**Air-operated shutoff valve, 1/4 inch, normally closed**

**Who needs it and why**
- Builders of gas panels for chip-making tools. They switch clean, dry nitrogen, argon and helium, and pump the same lines down to high vacuum.
- A leak or a shed particle can spoil wafers, so buyers pay for cleanness. This is a premium product.

**What it must do**
- Shut by itself when the air is lost, and hold 7.5 bar of line pressure from either side.
- Open fully on 4.5 bar of air; survive 7 bar.
- Use no more than 1 cm³ of swept air per stroke, so that a small pilot valve is quick enough.
- Pass a Cv of at least 0.25.
- Last 5 million cycles.
- Leak no more than 1 × 10⁻⁹ mbar·l/s of helium to the room.
- Keep rubber, grease and rubbing guides out of the gas.
- Work from 0 to 80 °C.

**What it must fit**
- Sealing faces 70.1 mm apart, flow axis 11.4 mm above the panel.
- Both ends: 1/4 face seal, female, with a captive 9/16-18 UNF nut.
- Two 10-32 UNF screws from below, on a 25.4 mm circle at 45° to the flow, reaching 5 mm into the valve.
- Air supply and exhaust: 10-32 UNF female ports. The supply port must aim in any direction after mounting.
- At most 105 mm high; nothing above the pipe ends wider than 35 mm.
- At most 450 g, as panels are crowded and lifted by hand.

**Service**
- Moving parts and their seals are replaced with the piping left in place.

**Making it**
- 5,000 a year, in a precision turning and clean-welding shop.
- Tooling money covers jigs and small forming tools, not casting or forging dies. Assembly is by hand.

---

**What pulls against what**

The valve must shut on a spring alone against 7.5 bar, then open on 4.5 bar of air. Every newton added to the spring for sealing must be found again at the piston. The worst shut case has line pressure on both sides of the seat, a weak spring and sticky seals. The worst open case has vacuum in the line, a strong spring and the same seals.

**Which side of the bellows gets the gas**

A bellows seals the moving stem without rubber or grease in the gas. With gas inside it, the stem and its guide would rub in the gas, which the brief forbids. I put the gas outside. Spring, guide, grease and rubber then sit on the dry side, and the only part of the stem in the gas is its foot, with a plastic tip.

An edge-welded bellows needs a weld at every fold edge, about 32 for 16 folds. A formed one needs two, one at each end. The stroke is only 1.3 mm on a length of 16 mm, so a formed bellows is enough: 316L, 11.4 by 7.6 mm, two plies of 0.06 mm.

Its mean diameter is 9.5 mm, an area of 71 mm², so 7.5 bar lifts the stem with 0.75 × 71 = 53 N.

**Seat, stroke and flow**

The orifice is 4.0 mm, or 12.6 mm². The seat is a 30° cone. A lift of 1.3 mm opens a gap of 1.3 × cos 30° = 1.13 mm on a mean diameter of about 3.4 mm, which is 12 mm². More lift would gain little flow and would cost bellows life.

The seat is narrow, 4.0 to 4.5 mm, or 3.3 mm². A metal tip would need far more force than this spring can leave, so the tip is PCTFE, which beds in and tolerates 80 °C.

**Spring against piston**

The spring has 1.9 mm wire, 11.2 mm outside diameter and 7.5 active coils. Its rate is 70,000 × 1.9⁴ / (8 × 9.3³ × 7.5) = 18.9 N/mm. Squeezed from 30.3 to 23.5 mm it gives 129 N shut, and 153 N open.

I estimate 4 N of bellows pull when shut and 16 to 28 N of seal drag, both to be tested. With the spring 5% low and the most drag, 122 − 53 − 4 − 28 = 37 N stay on the seat. Wire of 1.8 mm in the same space would leave only about 10 N. I rate the valve at 8.6 bar, where the normal case still leaves 48 N.

To open, the worst case asks 161 N of spring, 12 N of bellows, 7 N of vacuum and 28 N of drag: 208 N. A 25 mm bore at 4.5 bar gives just 208 N, with nothing to spare. A 27 mm bore, less the 6.1 mm stem bore, has 543 mm² and gives 244 N. It sweeps 543 × 1.3 = 0.71 cm³.

**Stops that don't depend on the actuator**

Shut, the tip on its seat is the stop. Open, a 7.2 mm core on the stem meets the weld ring's cuff, just inside the top of the bellows. The piston stays 1.2 mm below the cap, so cap and cylinder tolerances don't change the stroke.

**Getting gas through a low block**

Both ports lie 11.4 mm above the panel, yet gas must arrive below the seat and leave above it. Two 4.1 mm passages do this, drilled at 16° straight through the port mouths, one falling and one rising. The least wall is 1.2 mm.

The body is 316L bar, milled, then turned for the neck, sealing cone and seat in one chucking, so these run true. A casting would need dies and risks pores.

The end nuts must be captive, but they can't pass over the sealing heads. So each gland is a separate turned piece, butt-welded to a stub after its nut is on. Walls are 2.0 mm on both sides of the weld. The nuts slide back 13.7 mm and bare the sealing bead by 1 mm.

**A body joint that opens for service**

A loose metal gasket would add a piece and a second leak path. Instead the weld ring carries a turned bead of 1 mm radius that bites into a 30° cone in the body. The bonnet nut, at 56 N m, presses it with an estimated 16 kN. The ring's flange starts 0.1 mm clear and the bead sinks an estimated 0.03 mm, so only the bead bears.

The nut is silver plated against galling. A dry film where it bears on the bonnet lets it slip there, so the bead isn't dragged round. Undoing this one nut frees the whole upper assembly.

**An actuator that swivels and stays low**

The cylinder surrounds the bonnet's spring housing and turns on it, held by a circlip over a wave washer. Its floor is 13 mm thick and carries the air port. Stacked on top of the bonnet, even an 8 mm floor, about the least for that port, would add its 8 mm and use up most of the room under the 105 mm limit.

The piston is free to turn on the stem, so aiming the port doesn't twist the bellows. Cylinder, cap and piston are turned from 6061-T6; their anodising isn't in the model yet. Together they hold about 21 cm³; in steel they would add some 110 g and break the mass limit.

**Bought parts**

Four FKM O-rings, DIN 988 washers, an E-clip, a circlip, a wave washer and an M4 nut are standard. The O-rings take 80 °C and see only air.

**Order of assembly**

1. Slide the nuts on the glands and weld the glands to the body.
2. Weld the bellows to stem and weld ring, and leak test. Press in the bronze guide bushing; press and crimp in the tip.
3. Add clip, washer, stem O-ring, spring and bonnet. Lower this into the body and tighten the bonnet nut.
4. Fit the cylinder, swivel O-ring, washers and circlip.
5. Fit the piston and its nut, holding the stem by its hexagon socket to spare the bellows. Screw in the cap.
6. Cycle and helium test.

**Check against the brief**

- **Shuts without air at 7.5 bar, either side:** met by calculation, 37 N left at worst. Tightness is to be tested.
- **Opens on 4.5 bar:** met by calculation, 244 N against 208 N. Seal drag is to be tested.
- **Survives 7 bar of air:** met. Below the piston, where the air is, the cylinder's outer wall is thinnest beside the port's flat, 1.5 mm, where the hoop stress is 0.7 × 27 / (2 × 1.5) = 6 MPa, against a proof stress of about 240. The open stop takes up to 280 N on 10.5 mm², or 27 MPa, where annealed 316L bears about 170.
- **Swept air:** met, 0.71 of 1 cm³.
- **Cv 0.25:** to be tested. The orifice alone doesn't settle it, as the gas also turns through two slanted passages.
- **5 million cycles:** to be tested. I estimate a stress range of 450 MPa in the bellows, for which EJMA gives over 10 million cycles, but extra stroke shortens its life quickly.
- **Helium leak:** to be tested on every valve.
- **No rubber, grease or rubbing guide in the gas:** met, all three lie on the bellows' dry side.
- **Shed particles:** not shown. Finish and cleaning of the wetted parts must be specified, and particles counted as the valve cycles.
- **0 to 80 °C:** not shown yet. The materials take it, but the loaded tip's creep at 80 °C is to be worked out, and seat tightness at both ends is to be tested.
- **Pipe, panel and air interfaces:** met, with faces 70.1 mm apart, axis at 11.4 mm and 6.4 mm of mounting thread.
- **Port aims anywhere:** met, a full turn.
- **Size:** met, 93.2 of 105 mm high and 31.75 of 35 mm across at the bonnet nut's corners.
- **Mass:** met, about 380 of 450 g.
- **Service with piping in place:** to be tested. One nut frees the upper assembly, but the new bead must seal on a cone that an earlier one has marked.
- **Tooling:** met, no piece needs a casting or forging die.
- **Cost:** not costed. Cost and hours at 5,000 a year must be worked out before release.

Two weak spots remain. With vacuum in the line and a strong spring the tip carries (135 − 4 + 7) / 3.34 = 41 MPa, so it beds in and its wear needs watching. It also creeps, and what it sinks adds to the stroke. That depth must be worked out, and the seat widened if it costs too much bellows life. The small shoulder under the piston nut's washer has 3.7 mm² for about 0.9 kN, or 240 MPa. That is above the proof stress of annealed 316L, so the shoulder may settle and slacken the nut. It is small to let the piston's inner O-ring slide on over a gentle taper. This stays open: the stem needs cold-drawn bar with a higher proof stress, or the nut less than its 0.7 N m.

design.py (build123d, millimetres) builds the pieces and their assembly, and ends with product, the parts list, where each made piece names the folder of its shop programs. Its other words: bodies: what moves as one, the first standing still; joins: how the copies of a body hold; joints: a tree, each at 0 in the pose drawn; holds_by: the pair that keeps a setting, or hand, or load; flexible: thin and springy; stops: copies that meet at the end of a range; springs: their two ends; order: each copy with the way it comes from, and how far; show: about six seconds of the product at work; part_of: the larger machine; yearly: how many are made in a year; spec: the ratings, loads, sizes and flows of such a product.

FILE: design.py
"""Air-operated bellows-sealed shutoff valve, normally closed, with 1/4 female face seal ends."""
import math

from build123d import *

# Names that end in _Z are heights over the base, valve shut; _AT is measured from the piece's own origin.

EDGE = 0.3  # broken edges
LEAD_L, LEAD_IN = 0.7, 0.4  # tapers that an O-ring or a nut passes
RING_LEAD, RING_LEAD_R = 15, 1  # lead-ins that a stretched O-ring slides up, ISO 3601-2: angle to the axis, rounded edge
STROKE = 1.3  # opens a ring of 12 mm2 at the seat, as much as the orifice
DRILL_POINT = 118
UNF10_D, UNF10_PITCH, UNF10_DRILL = 4.83, 0.794, 4.05  # 10-32 UNF: air ports and mounting holes
LEAK_D = 1.6  # leak test holes

# Bought parts
STEM_RING, HUB_RING, SWIVEL_RING, PISTON_RING = (4, 1.2), (4.8, 1.5), (14.5, 1.2), (23.6, 1.8)  # O-rings: bore, cord
STEM_GROOVE_W, HUB_GROOVE_W, SWIVEL_GROOVE_W, PISTON_GROOVE_W = 1.6, 2, 1.6, 2.4
SPRING_WASHER, PISTON_WASHER, NUT_WASHER, SWIVEL_WASHER = (6, 12, 1), (5, 10, 0.5), (4, 8, 1), (15, 21, 0.5)  # DIN 988
M4_D, M4_PITCH, M4_NUT_AF, M4_NUT_H = 4, 0.7, 7, 3.2  # ISO 4032
CLIP_GROOVE_D, CLIP_SLOT, CLIP_OD, CLIP_T, CLIP_MOUTH = 4, 0.75, 9, 0.7, 3.35  # DIN 6799
WAVE_ID, WAVE_OD, WAVE_T, WAVE_H = 15.2, 22, 0.25, 0.9
CIRCLIP_GROOVE_D, CIRCLIP_SLOT, CIRCLIP_T = 14.3, 1.1, 1  # DIN 471
CIRCLIP_BACK, CIRCLIP_LUG, CIRCLIP_LUG_W, CIRCLIP_GAP, CIRCLIP_HOLE = 2.2, 3.6, 3.4, 3.3, 1.7

# Body, from the middle of its base
BLOCK_L, BLOCK_W, BLOCK_H, FLOW_Z = 26.9, 28.7, 22.2, 11.4
TUBE_D, TUBE_FILLET = 8.6, 0.5
STUB_L = 3  # to the weld
STUB_X = BLOCK_L / 2 + STUB_L
NECK_D, NECK_PITCH, NECK_CHAMFER, NECK_TOP_Z = 25.4, 1.27, 0.9, 35.4  # 1-20 UNEF
NECK_RELIEF_D, NECK_RELIEF_Z, NECK_THREAD_Z = 23.5, 23, 25.6
RECESS_D, RECESS_Z, SEAL_CONE = 21.6, 34.4, 30  # takes the weld ring, whose bead seals on a cone below it
CHAMBER_D, CHAMBER_FILLET, SEAT_Z = 14.5, 1.5, 11.8
ORIFICE_D, ORIFICE_L, SEAT_D, SEAT_CONE = 4, 5, 4.5, 30  # a narrow seat of 3.3 mm2, which beds into the tip
PASSAGE_D, PASSAGE_SLOPE, PASSAGE_L = 4.1, 16, {-1: 17.6, 1: 11}  # inlet and outlet, reamed, in walls of 1.2 or more
MOUNT_CIRCLE, MOUNT_TURN, MOUNT_THREAD_L, MOUNT_DRILL_L = 25.4, 45, 6.4, 8.4
ARROW = [(-6.2, 1.15), (5.1, 1.15), (5.1, 2.15), (7.7, 0), (5.1, -2.15), (5.1, -1.15), (-6.2, -1.15)]
ARROW_Z, ARROW_LINE, ARROW_DEPTH = 14.4, 0.35, 0.1  # the way of the flow, engraved

# Gland, from its weld, and female nut, from its back: face seal 1/4 female
FACE_TO_FACE = 70.1
GLAND_L, GLAND_BORE = FACE_TO_FACE / 2 - STUB_X, 4.6
HEAD_D, HEAD_L, COLLAR_D, COLLAR_L = 11.4, 4.8, 12.65, 1.5
PILOT_D, PILOT_L = 8.9, 3  # centres the nut, which clears the weld on the thinner tube
BEAD_CIRCLE, BEAD_H, BEAD_R = 7.85, 0.4, 1
NUT_AF, NUT_L, NUT_BACK_BORE, NUT_MOUTH_D, MOUTH_TO_BEAD = 19.05, 20.6, 9.1, 15.2, 12.7
NUT_ROUND_D, NUT_ROUND_L, NUT_CONE = 18.4, 3.1, 30
NUT_THREAD_D, NUT_PITCH, NUT_DRILL, NUT_THREAD_L = 14.29, 1.411, 12.9, 10.5  # 9/16-18 UNF
NUT_LEAK_AT, NUT_LEAK_SINK, NUT_TURN = 8.1, 2.6, 60
NUT_WALL = NUT_L - MOUTH_TO_BEAD - HEAD_L
NUT_X = FACE_TO_FACE / 2 - HEAD_L - NUT_WALL
NUT_SLIDE = NUT_X - BLOCK_L / 2  # drawn back to the block, it bares the bead

# Tip, from the plane of the seat
TIP_D, TIP_PRESS, TIP_L, TIP_FLAT_D, TIP_NOSE_D = 6.8, 0.06, 3.5, 3, 5.6
TIP_NOSE_AT, TIP_SHOULDER_AT = 0.9, 1.5

# Stem, from the floor of the tip's pocket
STEM_Z = SEAT_Z + TIP_L
STEM_D, STEM_L, JOURNAL_D, STEM_SHOULDER_AT, STEM_SHOULDER_D = 5.92, 70, 4.92, 58, 5.5
JOURNAL_TIP_D = 4.6  # starts the lead-in under the hub O-ring's bore, and leaves a shoulder for the nut's washer
UNDERCUT_D, UNDERCUT_W = 3.7, 0.7  # at the foot of the threaded end, so that the washer lies flat on that shoulder
FOOT_D, FOOT_AT, LIP_AT, LIP_T = 10, -1.4, 1.2, 0.3  # the lip is thin, to melt with the bellows
CUFF_D, CUFF_L, CORE_D = 7.5, 1, 7.2  # the cuff centres the bellows, the core keeps it straight
RIM_D, RIM_AT, RIM_L, RIM_TURN = 7.6, TIP_SHOULDER_AT - TIP_L, 0.6, 45  # crimped over the tip's shoulder
VENT_D, VENT_AT, VENT_L = 1, -0.3, 2  # two holes that open the room behind the tip to the chamber
SPRING_CLIP_AT, STEM_GROOVE_AT, STEM_GROOVE_D = 27, 53.5, 4.05
STEM_GROOVES = [(STEM_GROOVE_D, STEM_GROOVE_AT, STEM_GROOVE_W), (CLIP_GROOVE_D, SPRING_CLIP_AT, CLIP_SLOT)]  # diameter, lower edge, width
SOCKET_AF, SOCKET_L, SOCKET_DRILL, SOCKET_DRILL_L, SOCKET_SINK = 2, 2.5, 2.05, 3.2, 2.5  # a key holds the stem, to spare the bellows

# Piston, from its underside
PISTON_D, PISTON_H, PISTON_BORE, PISTON_RECESS_D = 26.85, 5, 5, 7.4
PISTON_GROOVE_D = 23.8  # squeezes the sliding seal by a ninth
PISTON_PLAY = 0.2  # the nut clamps its washer on the stem's journal, and leaves the piston free to turn
PISTON_Z = STEM_Z + STEM_SHOULDER_AT + PISTON_WASHER[2] + PISTON_PLAY
JOURNAL_AT = PISTON_Z + PISTON_H - STEM_Z
PISTON_NUT_AT = JOURNAL_AT + NUT_WASHER[2]

# Weld ring, from the crest of its bead; guide bushing
RING_D, RING_T, RING_BORE, RING_LIP_AT = 21.5, 2.7, 6.2, -1.3
RING_BEAD_D, RING_BEAD_R, RING_BEAD_H = 15.5, 1, 0.7
CRUSH_GAP = 0.1  # 16 kN of the nut sink the bead by 0.03; the flange lands in the recess only if it is overtightened
RING_Z = RECESS_Z + CRUSH_GAP - RING_BEAD_H
SEAL_D = RING_BEAD_D + 2 * RING_BEAD_R * math.sin(math.radians(SEAL_CONE))  # where the bead meets the middle of the body's cone
SEAL_Z = RING_Z + RING_BEAD_R * (1 - math.cos(math.radians(SEAL_CONE)))
SEAL_MOUTH_D = SEAL_D + 2 * (RECESS_Z - SEAL_Z) / math.tan(math.radians(SEAL_CONE))
HUB_D, HUB_AT = 12.95, 7.7
BUSH_D, BUSH_PRESS, BUSH_L, BUSH_BORE = 8, 0.03, 7, 6

# Bellows: stress range 450 MPa, over 10 million cycles by EJMA with 8.6 bar at each; that pressure lifts the stem with 61 N
BELLOWS_OD, BELLOWS_ID, BELLOWS_PLY, BELLOWS_PLIES, BELLOWS_FOLDS = 11.4, 7.6, 0.06, 2, 16
BELLOWS_Z = STEM_Z + LIP_AT
BELLOWS_L = RING_Z + RING_LIP_AT - BELLOWS_Z
CORE_AT = LIP_AT + BELLOWS_L - CUFF_L - STROKE  # the core meets the ring's cuff: the open stop, at any air pressure

# Bonnet, from the underside of its flange
BONNET_Z = RING_Z + RING_T
BONNET_D, SHOULDER_AT = 18.6, 15
FLANGE_D, FLANGE_T, TEST_PORT_AT = 23.6, 2.5, 10
SPIGOT_D, SPIGOT_TIP_D, BONNET_L = 14.92, 13.4, 36
RAMP_D = SWIVEL_RING[0]  # the lead-in out of the circlip's groove starts at the O-ring's bore, over a square flank
HUB_BORE, HUB_BORE_L, SPRING_BORE, ROOF_AT, GUIDE_BORE = 13, 12, 12, 31, 6.1

# Closing spring, 18.9 N/mm in stainless wire (G 70 GPa). Shut, its 129 N less line pressure, bellows and greased seals leave 48 N
# on the seat; open, its 153 N with bellows, vacuum and seals ask 189 N of the 223 N that 4.1 bar of air give
SPRING_OD, SPRING_WIRE, SPRING_COILS, SPRING_FREE = 11.2, 1.9, 7.5, 30.3
SPRING_Z = STEM_Z + SPRING_CLIP_AT + CLIP_T + SPRING_WASHER[2]
SPRING_L = BONNET_Z + ROOF_AT - SPRING_Z

# Bonnet nut, from its mouth
UNION_Z, UNION_H, UNION_AF, UNION_D, UNION_TURN = 25.2, 18.5, 28.58, 31.75, 83
UNION_ROUND_D, UNION_ROUND_L, UNION_CONE, UNION_BORE, UNION_LEAK_AT = 27.6, 3, 20, 19, 11.1
UNION_RELIEF_D, UNION_THREAD_L = 25.6, 10
UNION_ROOF_AT = BONNET_Z + FLANGE_T - UNION_Z

# Cylinder, from its underside
CYLINDER_Z = BONNET_Z + SHOULDER_AT
ACTUATOR_D, ACTUATOR_R, CYLINDER_L, SEAM_EDGE = 31.5, 3.4, 36.7, 0.2
CYLINDER_BORE, FLOOR_AT, SWIVEL_BORE, SWIVEL_RECESS_D = 27, 13, 15, 16.9
CAP_THREAD_D, CAP_PITCH, CAP_CORE_D, RELIEF_W = 29, 0.75, 28.2, 1.8  # M29 x 0.75, whose core clears the piston's O-ring
CYLINDER_RELIEF_D, CYLINDER_RELIEF_AT, BORE_LEAD_L = 29.2, 29, 1.3
FLAT_Y, FLAT_L, AIR_AT, AIR_THREAD_L, AIR_DRILL_L = 15, 15, 7.2, 4.5, 6.2  # air inlet
RISER_D = 1.2  # from the air inlet to the piston
RISER_Y = FLAT_Y - AIR_THREAD_L - RISER_D / 2  # behind the thread, where no fitting covers it
WELL_D, WELL_Y, WELL_L = 3, 11.2, 1.5  # leads the riser out from under the swivel washer
FLOOR_Z = CYLINDER_Z + FLOOR_AT
CIRCLIP_Z = FLOOR_Z + SWIVEL_WASHER[2] + WAVE_H
CIRCLIP_SLOT_AT = CIRCLIP_Z + CIRCLIP_T - CIRCLIP_SLOT - BONNET_Z

# Cap, from the seam
SEAM_Z, CAP_H = CYLINDER_Z + CYLINDER_L, 5
SPANNER_D, SPANNER_L, SPANNER_CIRCLE, SPANNER_TURN = 2.5, 2.5, 22, 68
CAP_NOSE_AT, CAP_THREAD_AT, CAP_RELIEF_D, CAP_RECESS_D, CAP_RECESS_AT = -6.7, -6.1, 27.8, 11, -0.5  # clear of the piston

UP = (Align.CENTER, Align.CENTER, Align.MIN)


def half_section(*corners, mode=Mode.ADD):
    """Half the section of a turned piece, from (diameter, height) pairs."""
    return Polygon(*[(d / 2, z) for d, z in corners], align=None, mode=mode)


def groove(d, z, width):
    """Takes a groove of root diameter d out of a half section, from z upward."""
    with Locations((d / 2, z)):
        Rectangle(d, width, align=Align.MIN, mode=Mode.SUBTRACT)


def rims(*places):
    """The round edges at these (diameter, height) pairs."""
    return [e for e in edges().filter_by(GeomType.CIRCLE) for d, z in places
            if abs(2 * e.radius - d) < 0.001 and abs(e.arc_center.Z - z) < 0.001]


def rise(d, angle):
    """Height of a cone that widens by d, at this angle to the face."""
    return d / 2 * math.tan(math.radians(angle))


def lead_edge(tip_d, d, z):
    """Diameter and height at which an O-ring's lead-in, widening downward from tip_d at z, reaches d."""
    return d, z - rise(d - tip_d, 90 - RING_LEAD)


def drilled(d, depth):
    """A blind hole with the drill's point, along -z."""
    with BuildPart() as hole:
        with BuildSketch(Plane.XZ):
            half_section((0, 1), (d, 1), (d, -depth), (0, -depth - rise(d, 90 - DRILL_POINT / 2)))
        revolve(axis=Axis.Z)
    return hole.part


def passage_mouth(side):
    """The mouth of the inlet (-1), drilled downward, or of the outlet (1), drilled upward."""
    return Plane((side * STUB_X, 0, FLOW_Z), x_dir=(0, 1, 0), z_dir=Vector(side, 0, 0).rotate(Axis.Y, PASSAGE_SLOPE))


def make_body():
    with BuildPart() as body:
        Box(BLOCK_L, BLOCK_W, BLOCK_H, align=UP)
        chamfer(edges(), EDGE)
        with Locations((0, 0, FLOW_Z)):
            Cylinder(TUBE_D / 2, 2 * STUB_X, rotation=(0, 90, 0))
        fillet(edges().filter_by(GeomType.CIRCLE).sort_by_distance((0, 0, FLOW_Z))[:2], TUBE_FILLET)
        with BuildSketch(Plane.XZ):  # threaded neck
            half_section((0, BLOCK_H), (NECK_D, BLOCK_H), (NECK_D, NECK_TOP_Z), (0, NECK_TOP_Z))
            groove(NECK_RELIEF_D, NECK_RELIEF_Z, NECK_THREAD_Z - NECK_RELIEF_Z)
        revolve(axis=Axis.Z)
        chamfer(rims((NECK_D, NECK_TOP_Z)), NECK_CHAMFER)
        with BuildSketch(Plane.XZ):  # recess, sealing cone, bellows chamber and seat
            half_section((0, NECK_TOP_Z), (RECESS_D, NECK_TOP_Z), (RECESS_D, RECESS_Z), (SEAL_MOUTH_D, RECESS_Z),
                         (CHAMBER_D, SEAL_Z - rise(SEAL_D - CHAMBER_D, SEAL_CONE)),
                         (CHAMBER_D, SEAT_Z), (SEAT_D, SEAT_Z), (0, SEAT_Z - rise(SEAT_D, SEAT_CONE)))
        revolve(axis=Axis.Z, mode=Mode.SUBTRACT)
        fillet(rims((CHAMBER_D, SEAT_Z)), CHAMBER_FILLET)
        with Locations((0, 0, SEAT_Z)):
            add(drilled(ORIFICE_D, ORIFICE_L), mode=Mode.SUBTRACT)
        for side, length in PASSAGE_L.items():
            with Locations(passage_mouth(side)):
                add(drilled(PASSAGE_D, length), mode=Mode.SUBTRACT)
            with Locations(Plane((side * STUB_X, 0, FLOW_Z), z_dir=(-side, 0, 0))):
                Cone(GLAND_BORE / 2, 0, GLAND_BORE / 2, align=UP, mode=Mode.SUBTRACT)  # blends into the gland's bore
        with PolarLocations(MOUNT_CIRCLE / 2, 2, MOUNT_TURN):
            Hole(UNF10_D / 2, MOUNT_THREAD_L)
            add(drilled(UNF10_DRILL, MOUNT_DRILL_L), rotation=(180, 0, 0), mode=Mode.SUBTRACT)
        with BuildSketch(Plane((0, -BLOCK_W / 2, ARROW_Z), x_dir=(1, 0, 0), z_dir=(0, -1, 0))):
            arrow = Polygon(*ARROW, align=None, mode=Mode.PRIVATE)
            add(offset(arrow, ARROW_LINE / 2, mode=Mode.PRIVATE))
            add(offset(arrow, -ARROW_LINE / 2, mode=Mode.PRIVATE), mode=Mode.SUBTRACT)
        extrude(amount=-ARROW_DEPTH, mode=Mode.SUBTRACT)
    return body.part


def make_gland():
    face, back = GLAND_L - BEAD_H, GLAND_L - HEAD_L
    with BuildPart() as gland:
        with BuildSketch(Plane.XZ):
            half_section((GLAND_BORE, 0), (TUBE_D, 0), (TUBE_D, back - PILOT_L), (PILOT_D, back - PILOT_L + LEAD_L),
                         (PILOT_D, back), (COLLAR_D, back), (COLLAR_D, back + COLLAR_L), (HEAD_D, back + COLLAR_L), (HEAD_D, face), (GLAND_BORE, face))
            with Locations((BEAD_CIRCLE / 2, GLAND_L - BEAD_R)):
                Circle(BEAD_R)  # sealing bead
        revolve(axis=Axis.Z)
        chamfer(rims((HEAD_D, face), (COLLAR_D, back)), EDGE)
    return gland.part


def make_female_nut():
    over = 2 * NUT_AF
    cone = rise(over - NUT_ROUND_D, NUT_CONE)
    with BuildPart() as nut:
        with BuildSketch():
            RegularPolygon(NUT_AF / 2, 6, major_radius=False)
        extrude(amount=NUT_L)
        with BuildSketch(Plane.XZ):  # round collar and turned corners
            half_section((0, 0), (NUT_ROUND_D, 0), (NUT_ROUND_D, NUT_ROUND_L), (over, NUT_ROUND_L + cone),
                         (over, NUT_L - cone), (NUT_ROUND_D, NUT_L), (0, NUT_L))
        revolve(axis=Axis.Z, mode=Mode.INTERSECT)
        with Locations((0, 0, NUT_L)):
            CounterSinkHole(NUT_THREAD_D / 2, NUT_MOUTH_D / 2, NUT_THREAD_L, 90)
            CounterBoreHole(NUT_BACK_BORE / 2, NUT_DRILL / 2, NUT_L - NUT_WALL)
        chamfer(rims((NUT_ROUND_D, 0), (NUT_BACK_BORE, 0), (NUT_BACK_BORE, NUT_WALL)), EDGE)
        with Locations(*[Plane((0, side * NUT_AF / 2, NUT_LEAK_AT), z_dir=(0, side, 0)) for side in (-1, 1)]):
            CounterSinkHole(LEAK_D / 2, NUT_LEAK_SINK / 2, NUT_AF / 2, 90)
    return nut.part


def make_bonnet_nut():
    corner = UNION_ROUND_L + rise(UNION_D - UNION_ROUND_D, UNION_CONE)
    with BuildPart() as nut:
        with BuildSketch():
            RegularPolygon(UNION_AF / 2, 6, major_radius=False)
        extrude(amount=UNION_H)
        with BuildSketch(Plane.XZ):  # round ends, turned corners, thread and relief
            half_section((NECK_D, 0), (UNION_ROUND_D, 0), (UNION_ROUND_D, UNION_ROUND_L), (UNION_D, corner),
                         (UNION_D, UNION_H - corner), (UNION_ROUND_D, UNION_H - UNION_ROUND_L), (UNION_ROUND_D, UNION_H),
                         (UNION_BORE, UNION_H), (UNION_BORE, UNION_ROOF_AT), (UNION_RELIEF_D, UNION_ROOF_AT),
                         (UNION_RELIEF_D, UNION_THREAD_L), (NECK_D, UNION_THREAD_L))
        revolve(axis=Axis.Z, mode=Mode.INTERSECT)
        chamfer(rims((UNION_ROUND_D, 0), (UNION_ROUND_D, UNION_H), (UNION_BORE, UNION_H), (UNION_BORE, UNION_ROOF_AT)), EDGE)
        with Locations(Plane((0, -UNION_AF / 2, UNION_LEAK_AT), z_dir=(0, -1, 0))):
            Hole(LEAK_D / 2, UNION_AF / 2)
    return nut.part


def make_bonnet():
    """The swivel O-ring slides up a lead-in at the nose, and up a second one out of the circlip's groove, on its unloaded side."""
    nose, ramp = lead_edge(SPIGOT_TIP_D, SPIGOT_D, BONNET_L), lead_edge(RAMP_D, SPIGOT_D, CIRCLIP_SLOT_AT)
    with BuildPart() as bonnet:
        with BuildSketch(Plane.XZ):
            half_section((HUB_BORE, 0), (FLANGE_D, 0), (FLANGE_D, FLANGE_T), (BONNET_D, FLANGE_T), (BONNET_D, SHOULDER_AT),
                         (SPIGOT_D, SHOULDER_AT), ramp, (RAMP_D, CIRCLIP_SLOT_AT), (SPIGOT_D, CIRCLIP_SLOT_AT),
                         nose, (SPIGOT_TIP_D, BONNET_L), (GUIDE_BORE, BONNET_L),
                         (GUIDE_BORE, ROOF_AT + LEAD_L), (GUIDE_BORE + 2 * LEAD_IN, ROOF_AT), (SPRING_BORE, ROOF_AT),
                         (SPRING_BORE, HUB_BORE_L), (HUB_BORE, HUB_BORE_L))
            groove(CIRCLIP_GROOVE_D, CIRCLIP_SLOT_AT, CIRCLIP_SLOT)
        revolve(axis=Axis.Z)
        fillet(rims(nose, ramp), RING_LEAD_R)
        chamfer(rims((HUB_BORE, 0), (FLANGE_D, FLANGE_T)), EDGE)
        with Locations(Plane((0, BONNET_D / 2, TEST_PORT_AT), z_dir=(0, 1, 0))):
            Hole(LEAK_D / 2, BONNET_D / 2)  # shows a failed bellows
    return bonnet.part


def make_weld_ring():
    with BuildPart() as ring:
        with BuildSketch(Plane.XZ):
            half_section((RING_BORE, RING_LIP_AT - CUFF_L), (CUFF_D, RING_LIP_AT - CUFF_L), (CUFF_D, RING_LIP_AT),
                         (BELLOWS_OD, RING_LIP_AT), (BELLOWS_OD, 0), (RING_BEAD_D, 0), (RING_BEAD_D, RING_BEAD_H),
                         (RING_D, RING_BEAD_H), (RING_D, RING_T), (HUB_D, RING_T), (HUB_D, HUB_AT), (RING_BORE, HUB_AT))
            with Locations((RING_BEAD_D / 2, RING_BEAD_R)):
                Circle(RING_BEAD_R)  # bead, proud of the flange: it seals and centres itself in the body's cone
            groove(FOOT_D, RING_LIP_AT + LIP_T, -RING_LIP_AT - LIP_T)
        revolve(axis=Axis.Z)
        with Locations((0, 0, HUB_AT)):
            Hole(BUSH_D / 2, BUSH_L)
        chamfer(rims((HUB_D, HUB_AT), (BUSH_D, HUB_AT)), EDGE)
        chamfer(rims((RING_D, RING_BEAD_H)), EDGE)  # clears the round corner of the body's recess, so that only the bead bears
    return ring.part


def make_bushing():
    with BuildPart() as bushing:
        Cylinder((BUSH_D + BUSH_PRESS) / 2, BUSH_L, align=UP)
        Hole(BUSH_BORE / 2)
        chamfer(edges().filter_by(GeomType.CIRCLE), EDGE)
    return bushing.part


def make_stem(rim_turn=RIM_TURN):
    """The rim of the tip's pocket is turned straight, and crimped inward once the tip is in."""
    rim_t, lead = (RIM_D - TIP_D) / 2, lead_edge(JOURNAL_TIP_D, JOURNAL_D, JOURNAL_AT)
    with BuildPart() as stem:
        with BuildSketch(Plane.XZ):
            half_section((0, 0), (TIP_D, 0), (TIP_D, RIM_AT), (RIM_D, RIM_AT), (RIM_D, FOOT_AT), (FOOT_D, FOOT_AT),
                         (FOOT_D, LIP_AT - LIP_T), (BELLOWS_OD, LIP_AT - LIP_T), (BELLOWS_OD, LIP_AT), (CUFF_D, LIP_AT),
                         (CUFF_D, LIP_AT + CUFF_L), (CORE_D, LIP_AT + CUFF_L), (CORE_D, CORE_AT), (STEM_D, CORE_AT),
                         (STEM_D, STEM_SHOULDER_AT - LEAD_L), (STEM_SHOULDER_D, STEM_SHOULDER_AT), (JOURNAL_D, STEM_SHOULDER_AT),
                         lead, (JOURNAL_TIP_D, JOURNAL_AT), (M4_D, JOURNAL_AT), (M4_D, STEM_L - LEAD_IN), (M4_D - 2 * LEAD_IN, STEM_L),
                         (SOCKET_SINK, STEM_L), (0, STEM_L - rise(SOCKET_SINK, 60)))
            with Locations((TIP_D / 2, RIM_AT)):
                Rectangle(rim_t, RIM_L, rotation=-rim_turn, align=(Align.MIN, Align.MAX))
                if rim_turn:  # the outside of the bend
                    Polygon((0, 0), Vector(rim_t, 0).rotate(Axis.Z, -rim_turn), (rim_t, 0), align=None)
            for sizes in STEM_GROOVES:
                groove(*sizes)
            groove(UNDERCUT_D, JOURNAL_AT, UNDERCUT_W)
        revolve(axis=Axis.Z)
        fillet(rims(lead), RING_LEAD_R)
        with Locations((0, 0, STEM_L)):
            add(drilled(SOCKET_DRILL, SOCKET_DRILL_L), mode=Mode.SUBTRACT)
        with BuildSketch(Plane.XY.offset(STEM_L)):
            RegularPolygon(SOCKET_AF / 2, 6, major_radius=False)
        extrude(amount=-SOCKET_L, mode=Mode.SUBTRACT)
        with Locations(*[Plane((side * FOOT_D / 2, 0, VENT_AT), z_dir=(side, 0, 0)) for side in (-1, 1)]):
            add(drilled(VENT_D, VENT_L), mode=Mode.SUBTRACT)
    return stem.part


def make_tip():
    flat = -rise(SEAT_D - TIP_FLAT_D, SEAT_CONE)
    with BuildPart() as tip:
        with BuildSketch(Plane.XZ):
            half_section((0, flat), (TIP_FLAT_D, flat), (TIP_NOSE_D, rise(TIP_NOSE_D - SEAT_D, SEAT_CONE)), (TIP_NOSE_D, TIP_NOSE_AT),
                         (TIP_D + TIP_PRESS, TIP_SHOULDER_AT), (TIP_D + TIP_PRESS, TIP_L), (0, TIP_L))
        revolve(axis=Axis.Z)
        chamfer(rims((TIP_D + TIP_PRESS, TIP_L)), EDGE)
    return tip.part


def make_piston():
    with BuildPart() as piston:
        with BuildSketch(Plane.XZ):
            half_section((0, 0), (PISTON_D, 0), (PISTON_D, PISTON_H), (0, PISTON_H))
            groove(PISTON_GROOVE_D, (PISTON_H - PISTON_GROOVE_W) / 2, PISTON_GROOVE_W)
        revolve(axis=Axis.Z)
        with Locations(Rot(180, 0, 0)):
            CounterBoreHole(PISTON_BORE / 2, PISTON_RECESS_D / 2, HUB_GROOVE_W)
        chamfer(rims((PISTON_D, 0), (PISTON_D, PISTON_H), (PISTON_RECESS_D, 0)), EDGE)
    return piston.part


def make_cylinder():
    relief, thread_at = CYLINDER_RELIEF_AT, CYLINDER_RELIEF_AT + RELIEF_W
    with BuildPart() as cylinder:
        with BuildSketch(Plane.XZ):
            half_section((SWIVEL_BORE, 0), (ACTUATOR_D, 0), (ACTUATOR_D, CYLINDER_L), (CAP_THREAD_D, CYLINDER_L),
                         (CAP_THREAD_D, thread_at), (CYLINDER_RELIEF_D, thread_at), (CYLINDER_RELIEF_D, relief),
                         (CAP_CORE_D, relief), (CYLINDER_BORE, relief - BORE_LEAD_L),
                         (CYLINDER_BORE, FLOOR_AT), (SWIVEL_BORE, FLOOR_AT))
        revolve(axis=Axis.Z)
        with Locations((0, 0, FLOOR_AT)):
            Hole(SWIVEL_RECESS_D / 2, SWIVEL_GROOVE_W)
        fillet(rims((ACTUATOR_D, 0)), ACTUATOR_R)
        chamfer(rims((ACTUATOR_D, CYLINDER_L)), SEAM_EDGE)
        chamfer(rims((SWIVEL_BORE, 0), (SWIVEL_RECESS_D, FLOOR_AT)), EDGE)
        with Locations((0, FLAT_Y, 0)):
            Box(ACTUATOR_D, ACTUATOR_D, FLAT_L, align=(Align.CENTER, Align.MIN, Align.MIN), mode=Mode.SUBTRACT)
        with Locations(Plane((0, FLAT_Y, AIR_AT), z_dir=(0, 1, 0))):
            CounterBoreHole(UNF10_DRILL / 2, UNF10_D / 2, AIR_THREAD_L, AIR_DRILL_L)  # air inlet, 10-32 UNF
        with Locations((0, RISER_Y, FLOOR_AT)):
            Hole(RISER_D / 2, FLOOR_AT - AIR_AT)
        with Locations((0, WELL_Y, FLOOR_AT)):
            add(drilled(WELL_D, WELL_L), mode=Mode.SUBTRACT)
    return cylinder.part


def make_cap():
    with BuildPart() as cap:
        with BuildSketch(Plane.XZ):
            half_section((CAP_RECESS_D, CAP_NOSE_AT), (CAP_RELIEF_D, CAP_NOSE_AT), (CAP_THREAD_D, CAP_THREAD_AT), (CAP_THREAD_D, 0),
                         (ACTUATOR_D, 0), (ACTUATOR_D, CAP_H), (0, CAP_H), (0, CAP_RECESS_AT), (CAP_RECESS_D, CAP_RECESS_AT))
            groove(CAP_RELIEF_D, -RELIEF_W, RELIEF_W)
        revolve(axis=Axis.Z)
        fillet(rims((ACTUATOR_D, CAP_H)), ACTUATOR_R)
        chamfer(rims((ACTUATOR_D, 0)), SEAM_EDGE)
        with Locations((0, 0, CAP_H)):
            Hole(UNF10_D / 2)  # exhaust port, 10-32 UNF
            with PolarLocations(SPANNER_CIRCLE / 2, 2):
                add(drilled(SPANNER_D, SPANNER_L), mode=Mode.SUBTRACT)  # for a pin spanner
    return cap.part


def make_tube(bore, outside, length):
    with BuildPart() as tube:
        Cylinder(outside / 2, length, align=UP)
        Hole(bore / 2)
    return tube.part


def make_bellows():  # drawn without its folds
    return make_tube(BELLOWS_ID, BELLOWS_OD, BELLOWS_L)


def make_spring():  # drawn without its coils
    return make_tube(SPRING_OD - 2 * SPRING_WIRE, SPRING_OD, SPRING_L)


def make_washer(shaft, outside, thickness):
    return make_tube(shaft + 0.06, outside, thickness)


def make_o_ring(bore, cord):  # drawn as sold, before its groove squeezes it
    with BuildPart() as ring:
        Torus((bore + cord) / 2, cord / 2)
    return ring.part


def make_e_clip():  # drawn without the reliefs between its three teeth
    with BuildPart() as clip:
        with BuildSketch():
            Circle(CLIP_OD / 2)
            Circle(CLIP_GROOVE_D / 2, mode=Mode.SUBTRACT)
            Rectangle(CLIP_OD, CLIP_MOUTH, align=(Align.MIN, Align.CENTER), mode=Mode.SUBTRACT)
        extrude(amount=CLIP_T)
    return clip.part


def make_piston_nut():
    with BuildPart() as nut:
        with BuildSketch():
            RegularPolygon(M4_NUT_AF / 2, 6, major_radius=False)
            Circle(M4_D / 2, mode=Mode.SUBTRACT)
        extrude(amount=M4_NUT_H)
    return nut.part


def make_wave_washer():
    wave = (WAVE_H - WAVE_T) / 2
    turns = [math.radians(a) for a in range(0, 360, 10)]
    rings = [Edge.make_spline([(d / 2 * math.cos(a), d / 2 * math.sin(a), wave + wave * math.cos(3 * a)) for a in turns], periodic=True)
             for d in (WAVE_ID, WAVE_OD)]
    with BuildPart() as washer:
        extrude(Face.make_surface_from_curves(*rings), amount=WAVE_T, dir=(0, 0, 1))
    return washer.part


def make_circlip():
    inner, across = CIRCLIP_GROOVE_D / 2, (CIRCLIP_GAP + CIRCLIP_LUG_W) / 2
    down = math.sqrt((inner + CIRCLIP_LUG - CIRCLIP_HOLE) ** 2 - across**2)
    with BuildPart() as ring:
        with BuildSketch():
            with Locations((0, 0.2 * CIRCLIP_BACK)):
                Circle(inner + 0.8 * CIRCLIP_BACK)
            Rectangle(CIRCLIP_GAP + 2 * CIRCLIP_LUG_W, CIRCLIP_GROOVE_D, align=(Align.CENTER, Align.MAX))
            Circle(inner + CIRCLIP_LUG, mode=Mode.INTERSECT)
            Circle(inner, mode=Mode.SUBTRACT)
            Rectangle(CIRCLIP_GAP, CIRCLIP_GROOVE_D, align=(Align.CENTER, Align.MAX), mode=Mode.SUBTRACT)
            with Locations((-across, -down), (across, -down)):
                Circle(CIRCLIP_HOLE / 2, mode=Mode.SUBTRACT)
        extrude(amount=CIRCLIP_T)
    return ring.part


def port(side, x):
    """A place on the flow axis that looks out of the inlet (-1) or the outlet (1)."""
    return Location(Plane((side * x, 0, FLOW_Z), x_dir=Vector(0, 1, 0).rotate(Axis.X, NUT_TURN), z_dir=(side, 0, 0)))


def at(z, turn=0):
    return Location((0, 0, z), (0, 0, turn))


if __name__ == "__main__":
    gland, nut = make_gland(), make_female_nut()
    assembly = Compound(children=[
        at(0) * make_body(),  # Body-1
        *[port(side, STUB_X) * gland for side in (-1, 1)],  # Gland
        *[port(side, NUT_X) * nut for side in (-1, 1)],  # Female nut
        at(STEM_Z) * make_stem(),  # Stem-1
        at(SEAT_Z) * make_tip(),  # Tip-1
        at(BELLOWS_Z) * make_bellows(),  # Bellows-1
        at(RING_Z) * make_weld_ring(),  # Weld ring-1
        at(RING_Z + HUB_AT - BUSH_L) * make_bushing(),  # Guide bushing-1
        at(STEM_Z + SPRING_CLIP_AT) * make_e_clip(),  # E-clip-1
        at(SPRING_Z - SPRING_WASHER[2]) * make_washer(*SPRING_WASHER),  # Spring seat washer-1
        at(SPRING_Z) * make_spring(),  # Closing spring-1
        at(STEM_Z + STEM_GROOVE_AT + STEM_GROOVE_W / 2) * make_o_ring(*STEM_RING),  # Stem O-ring-1
        at(BONNET_Z) * make_bonnet(),  # Bonnet-1
        at(UNION_Z, UNION_TURN) * make_bonnet_nut(),  # Bonnet nut-1
        at(CYLINDER_Z) * make_cylinder(),  # Cylinder-1
        at(FLOOR_Z - SWIVEL_GROOVE_W / 2) * make_o_ring(*SWIVEL_RING),  # Swivel O-ring-1
        at(FLOOR_Z) * make_washer(*SWIVEL_WASHER),  # Swivel washer-1
        at(CIRCLIP_Z - WAVE_H) * make_wave_washer(),  # Wave washer-1
        at(CIRCLIP_Z) * make_circlip(),  # Circlip-1
        at(STEM_Z + STEM_SHOULDER_AT) * make_washer(*PISTON_WASHER),  # Piston washer-1
        at(PISTON_Z + HUB_GROOVE_W / 2) * make_o_ring(*HUB_RING),  # Hub O-ring-1
        at(PISTON_Z) * make_piston(),  # Piston-1
        at(PISTON_Z + PISTON_H / 2) * make_o_ring(*PISTON_RING),  # Piston O-ring-1
        at(STEM_Z + JOURNAL_AT) * make_washer(*NUT_WASHER),  # Nut washer-1
        at(STEM_Z + PISTON_NUT_AT) * make_piston_nut(),  # Piston nut-1
        at(SEAM_Z, SPANNER_TURN) * make_cap(),  # Cap-1
    ])


def made(folder, material, finish, **more):
    return {"folder": folder, "material": material, "finish": finish, **more}


def thread(male, d, pitch, start, end):
    return [{"male": male, "d": d, "pitch": pitch, "from": [0, 0, start], "to": [0, 0, end]}]


def o_ring(bore, cord):
    return {"bought": f"ORING {bore}x{cord}", "material": "rubber FKM", "finish": "black rubber"}


def shim(shaft, outside, thickness):
    return {"bought": f"shim ring {shaft} x {outside} x {thickness}, stainless, DIN 988", "material": "stainless steel 304", "finish": "stainless"}


def put(copy, way, travel, **more):
    return {"put": [copy], "from": way, "travel": travel, **more}


ABOVE, BELOW, RIGHT, LEFT = [0, 0, 1], [0, 0, -1], [1, 0, 0], [-1, 0, 0]
WETTED = ["Body-1", "Gland-1", "Gland-2", "Weld ring-1", "Bellows-1", "Stem-1", "Tip-1"]

product = {
    "name": "Pneumatic bellows-sealed valve, normally closed, 1/4 female face seal",
    "yearly": 5000,
    "part_of": "gas panel of a chip-making tool",
    "pieces": {
        "Body": made("body", "stainless steel 316L", "stainless",
                     threads=thread(True, NECK_D, NECK_PITCH, NECK_THREAD_Z, NECK_TOP_Z)),
        "Gland": made("gland", "stainless steel 316L", "stainless"),
        "Female nut": made("female_nut", "stainless steel 316", "stainless", inside="silver",
                           threads=thread(False, NUT_THREAD_D, NUT_PITCH, NUT_L - NUT_THREAD_L, NUT_L)),
        "Stem": made("stem", "stainless steel 316L", "stainless", set=True, threads=thread(True, M4_D, M4_PITCH, PISTON_NUT_AT, STEM_L)),
        "Tip": made("tip", "PCTFE", "white plastic"),
        "Bellows": made("bellows", "stainless steel 316L", "stainless"),
        "Weld ring": made("weld_ring", "stainless steel 316L", "stainless"),
        "Guide bushing": made("bushing", "phosphor bronze", "bronze"),
        "Closing spring": made("spring", "stainless steel 304", "stainless"),  # hard-drawn spring wire
        "Bonnet": made("bonnet", "stainless steel 316", "stainless"),
        "Bonnet nut": made("bonnet_nut", "stainless steel 316", "silver",
                           threads=thread(False, NECK_D, NECK_PITCH, 0, UNION_THREAD_L)),
        "Cylinder": made("cylinder", "aluminium 6061-T6", "aluminium",
                         threads=thread(False, CAP_THREAD_D, CAP_PITCH, CYLINDER_RELIEF_AT + RELIEF_W, CYLINDER_L)),
        "Piston": made("piston", "aluminium 6061-T6", "aluminium"),
        "Cap": made("cap", "aluminium 6061-T6", "aluminium", threads=thread(True, CAP_THREAD_D, CAP_PITCH, CAP_THREAD_AT, -RELIEF_W)),
        "E-clip": {"bought": f"DIN6799 {CLIP_GROOVE_D}", "material": "stainless spring steel 301", "finish": "stainless"},
        "Spring seat washer": shim(*SPRING_WASHER),
        "Piston washer": shim(*PISTON_WASHER),
        "Nut washer": shim(*NUT_WASHER),
        "Piston nut": {"bought": f"ISO4032 M{M4_D}", "material": "stainless steel 304", "finish": "stainless"},
        "Swivel washer": shim(*SWIVEL_WASHER),
        "Wave washer": {"bought": "wave spring washer 15 x 22 x 0.25, for 15 mm shaft, 35 N", "material": "stainless spring steel 301",
                        "finish": "stainless", "flexible": True},
        "Circlip": {"bought": "shaft circlip DIN 471 15 x 1, groove 14.3 x 1.1", "material": "stainless spring steel 301",
                    "finish": "stainless", "flexible": True},
        "Stem O-ring": o_ring(*STEM_RING),
        "Swivel O-ring": o_ring(*SWIVEL_RING),
        "Hub O-ring": o_ring(*HUB_RING),
        "Piston O-ring": o_ring(*PISTON_RING),
    },
    "bodies": {
        "frame": ["Body-1"],
        "stem": ["Stem-1", "Tip-1", "E-clip-1", "Spring seat washer-1", "Stem O-ring-1",
                 "Piston washer-1", "Hub O-ring-1", "Piston-1", "Piston O-ring-1", "Nut washer-1", "Piston nut-1"],
        "actuator": ["Cylinder-1", "Cap-1", "Swivel O-ring-1", "Swivel washer-1"],
        "inlet nut": ["Female nut-1"],
        "outlet nut": ["Female nut-2"],
    },
    "joins": [
        ["Gland-1", "Body-1", "weld"], ["Gland-2", "Body-1", "weld"],  # pulsed orbital butt welds, argon purged, the nut slid outward
        ["Bellows-1", "Weld ring-1", "weld"],  # pulsed laser, all round the edge of end fold and lip
        ["Guide bushing-1", "Weld ring-1", "press"],
        ["Tip-1", "Stem-1", "crimp"],
    ],
    "joints": [
        {"name": "lift", "type": "slide", "on": "frame", "moves": "stem", "at": [0, 0, BONNET_Z], "axis": ABOVE, "range": [0, STROKE]},
        {"name": "swivel", "type": "hinge", "on": "frame", "moves": "actuator", "at": [0, 0, CYLINDER_Z], "axis": ABOVE,
         "holds_by": ["Wave washer-1", "Swivel washer-1"]},
        *[{"name": name, "type": "turn-slide", "on": "frame", "moves": f"{name} nut", "at": [side * NUT_X, 0, FLOW_Z],
           "axis": [side, 0, 0], "range": [-NUT_SLIDE, 0], "holds_by": "hand"} for name, side in (("inlet", -1), ("outlet", 1))],
    ],
    "stops": [
        {"joint": "lift", "at": 0, "between": ["Tip-1", "Body-1"]},
        {"joint": "lift", "at": STROKE, "between": ["Stem-1", "Weld ring-1"]},
        *[{"joint": f"{name}.slide", "at": place, "between": [f"Female nut-{n}", other]}
          for n, name in ((1, "inlet"), (2, "outlet")) for place, other in ((0, f"Gland-{n}"), (-NUT_SLIDE, "Body-1"))],
    ],
    "springs": [
        {"copy": "Closing spring-1", "from": ["stem", [0, 0, SPRING_Z]], "to": ["frame", [0, 0, SPRING_Z + SPRING_L]]},
        # Both ends of the bellows are gas-tight welds: "from" on the stem's lip, "to" on the weld ring's
        {"copy": "Bellows-1", "from": ["stem", [0, 0, BELLOWS_Z]], "to": ["frame", [0, 0, BELLOWS_Z + BELLOWS_L]]},
    ],
    "order": [
        {"put": ["Body-1"]},
        {"group": "inlet end", "steps": [{"put": ["Gland-1"]}, put("Female nut-1", RIGHT, 30)]},
        put("@inlet end", LEFT, 20),
        {"group": "outlet end", "steps": [{"put": ["Gland-2"]}, put("Female nut-2", LEFT, 30)]},
        put("@outlet end", RIGHT, 20),
        {"group": "insert", "steps": [
            {"put": ["Stem-1"]},
            put("Bellows-1", ABOVE, 70),  # welded to the stem's lip
            put("Weld ring-1", ABOVE, 60),  # welded to the bellows; both welds are helium tested
            put("Guide bushing-1", ABOVE, 55), put("Tip-1", BELOW, 10),
            put("E-clip-1", LEFT, 12), put("Spring seat washer-1", ABOVE, 50),
            put("Stem O-ring-1", ABOVE, 20),  # over a thimble; all four O-rings and their bores get silicone grease
            put("Closing spring-1", ABOVE, 50), put("Bonnet-1", ABOVE, 55)]},
        put("@insert", ABOVE, 30),
        # 56 N m: the nut slips on the flange's dry film at 17 N m, and the bare faces below hold 40, so neither bonnet nor bead turns
        put("Bonnet nut-1", ABOVE, 65),
        put("Cylinder-1", ABOVE, 40),
        *[put(copy, ABOVE, 35) for copy in ("Swivel O-ring-1", "Swivel washer-1", "Wave washer-1", "Circlip-1", "Piston washer-1", "Hub O-ring-1")],
        {"group": "piston", "steps": [{"put": ["Piston-1"]}, put("Piston O-ring-1", ABOVE, 10)]},
        put("@piston", ABOVE, 20),  # through a thin sleeve that covers the thread
        put("Nut washer-1", ABOVE, 15),
        put("Piston nut-1", ABOVE, 15),  # 0.7 N m with thread locker, the stem held by its socket
        put("Cap-1", ABOVE, 15),  # screwed in to 6 N m with a pin spanner
    ],
    "show": [
        {"move": {"outlet.slide": -NUT_SLIDE, "inlet.slide": -NUT_SLIDE}, "seconds": 0.8},
        {"move": {"outlet.slide": 0, "inlet.slide": 0, "outlet.turn": 360, "inlet.turn": 360}, "seconds": 1.2},
        {"move": {"swivel": 180}, "seconds": 1.2},
        {"move": {"lift": STROKE}, "seconds": 0.7},
        {"move": {"lift": 0}, "seconds": 0.7},
        {"move": {"lift": STROKE}, "seconds": 0.7},
        {"move": {"lift": 0}, "seconds": 0.7},
    ],
    "spec": {
        "size": [FACE_TO_FACE + 2 * MOUTH_TO_BEAD, None, SEAM_Z + CAP_H], "grams": 380,
        "mates": [
            ["Female nut-1", "face seal 1/4 female", [-FACE_TO_FACE / 2, 0, FLOW_Z], LEFT],
            ["Female nut-2", "face seal 1/4 female", [FACE_TO_FACE / 2, 0, FLOW_Z], RIGHT],
            ["Cylinder-1", "10-32 UNF", [0, FLAT_Y, CYLINDER_Z + AIR_AT], [0, 1, 0]],
            ["Cap-1", "10-32 UNF", [0, 0, SEAM_Z + CAP_H], ABOVE],
            ["Body-1", "10-32 UNF"],  # the two mounting holes
        ],
        "vacuum": WETTED, "wetted": WETTED, "meets": ["N2", "Ar", "He"], "mbar": 1e-6, "bar": 8.6, "range_c": [-23, 93], "bake_c": 93,
        "flows": [{"of": "nitrogen", "bar": 8.6, "in": [1 - FACE_TO_FACE / 2, 0, FLOW_Z], "out": [FACE_TO_FACE / 2 - 1, 0, FLOW_Z],
                   "open": {"lift": STROKE}, "shut": {"lift": 0}, "bore": ORIFICE_D}],
        "work": [{"drive": "lift", "by": "fluid", "out": "lift", "travel": STROKE,  # 4.1 bar of air under the piston
                  "rated": round(0.41 * math.pi / 4 * (CYLINDER_BORE**2 - GUIDE_BORE**2))}],
        "loads": [{"in": "Body-1", "bar": 8.6}, {"in": "Cylinder-1", "bar": 8.2}],
    },
}
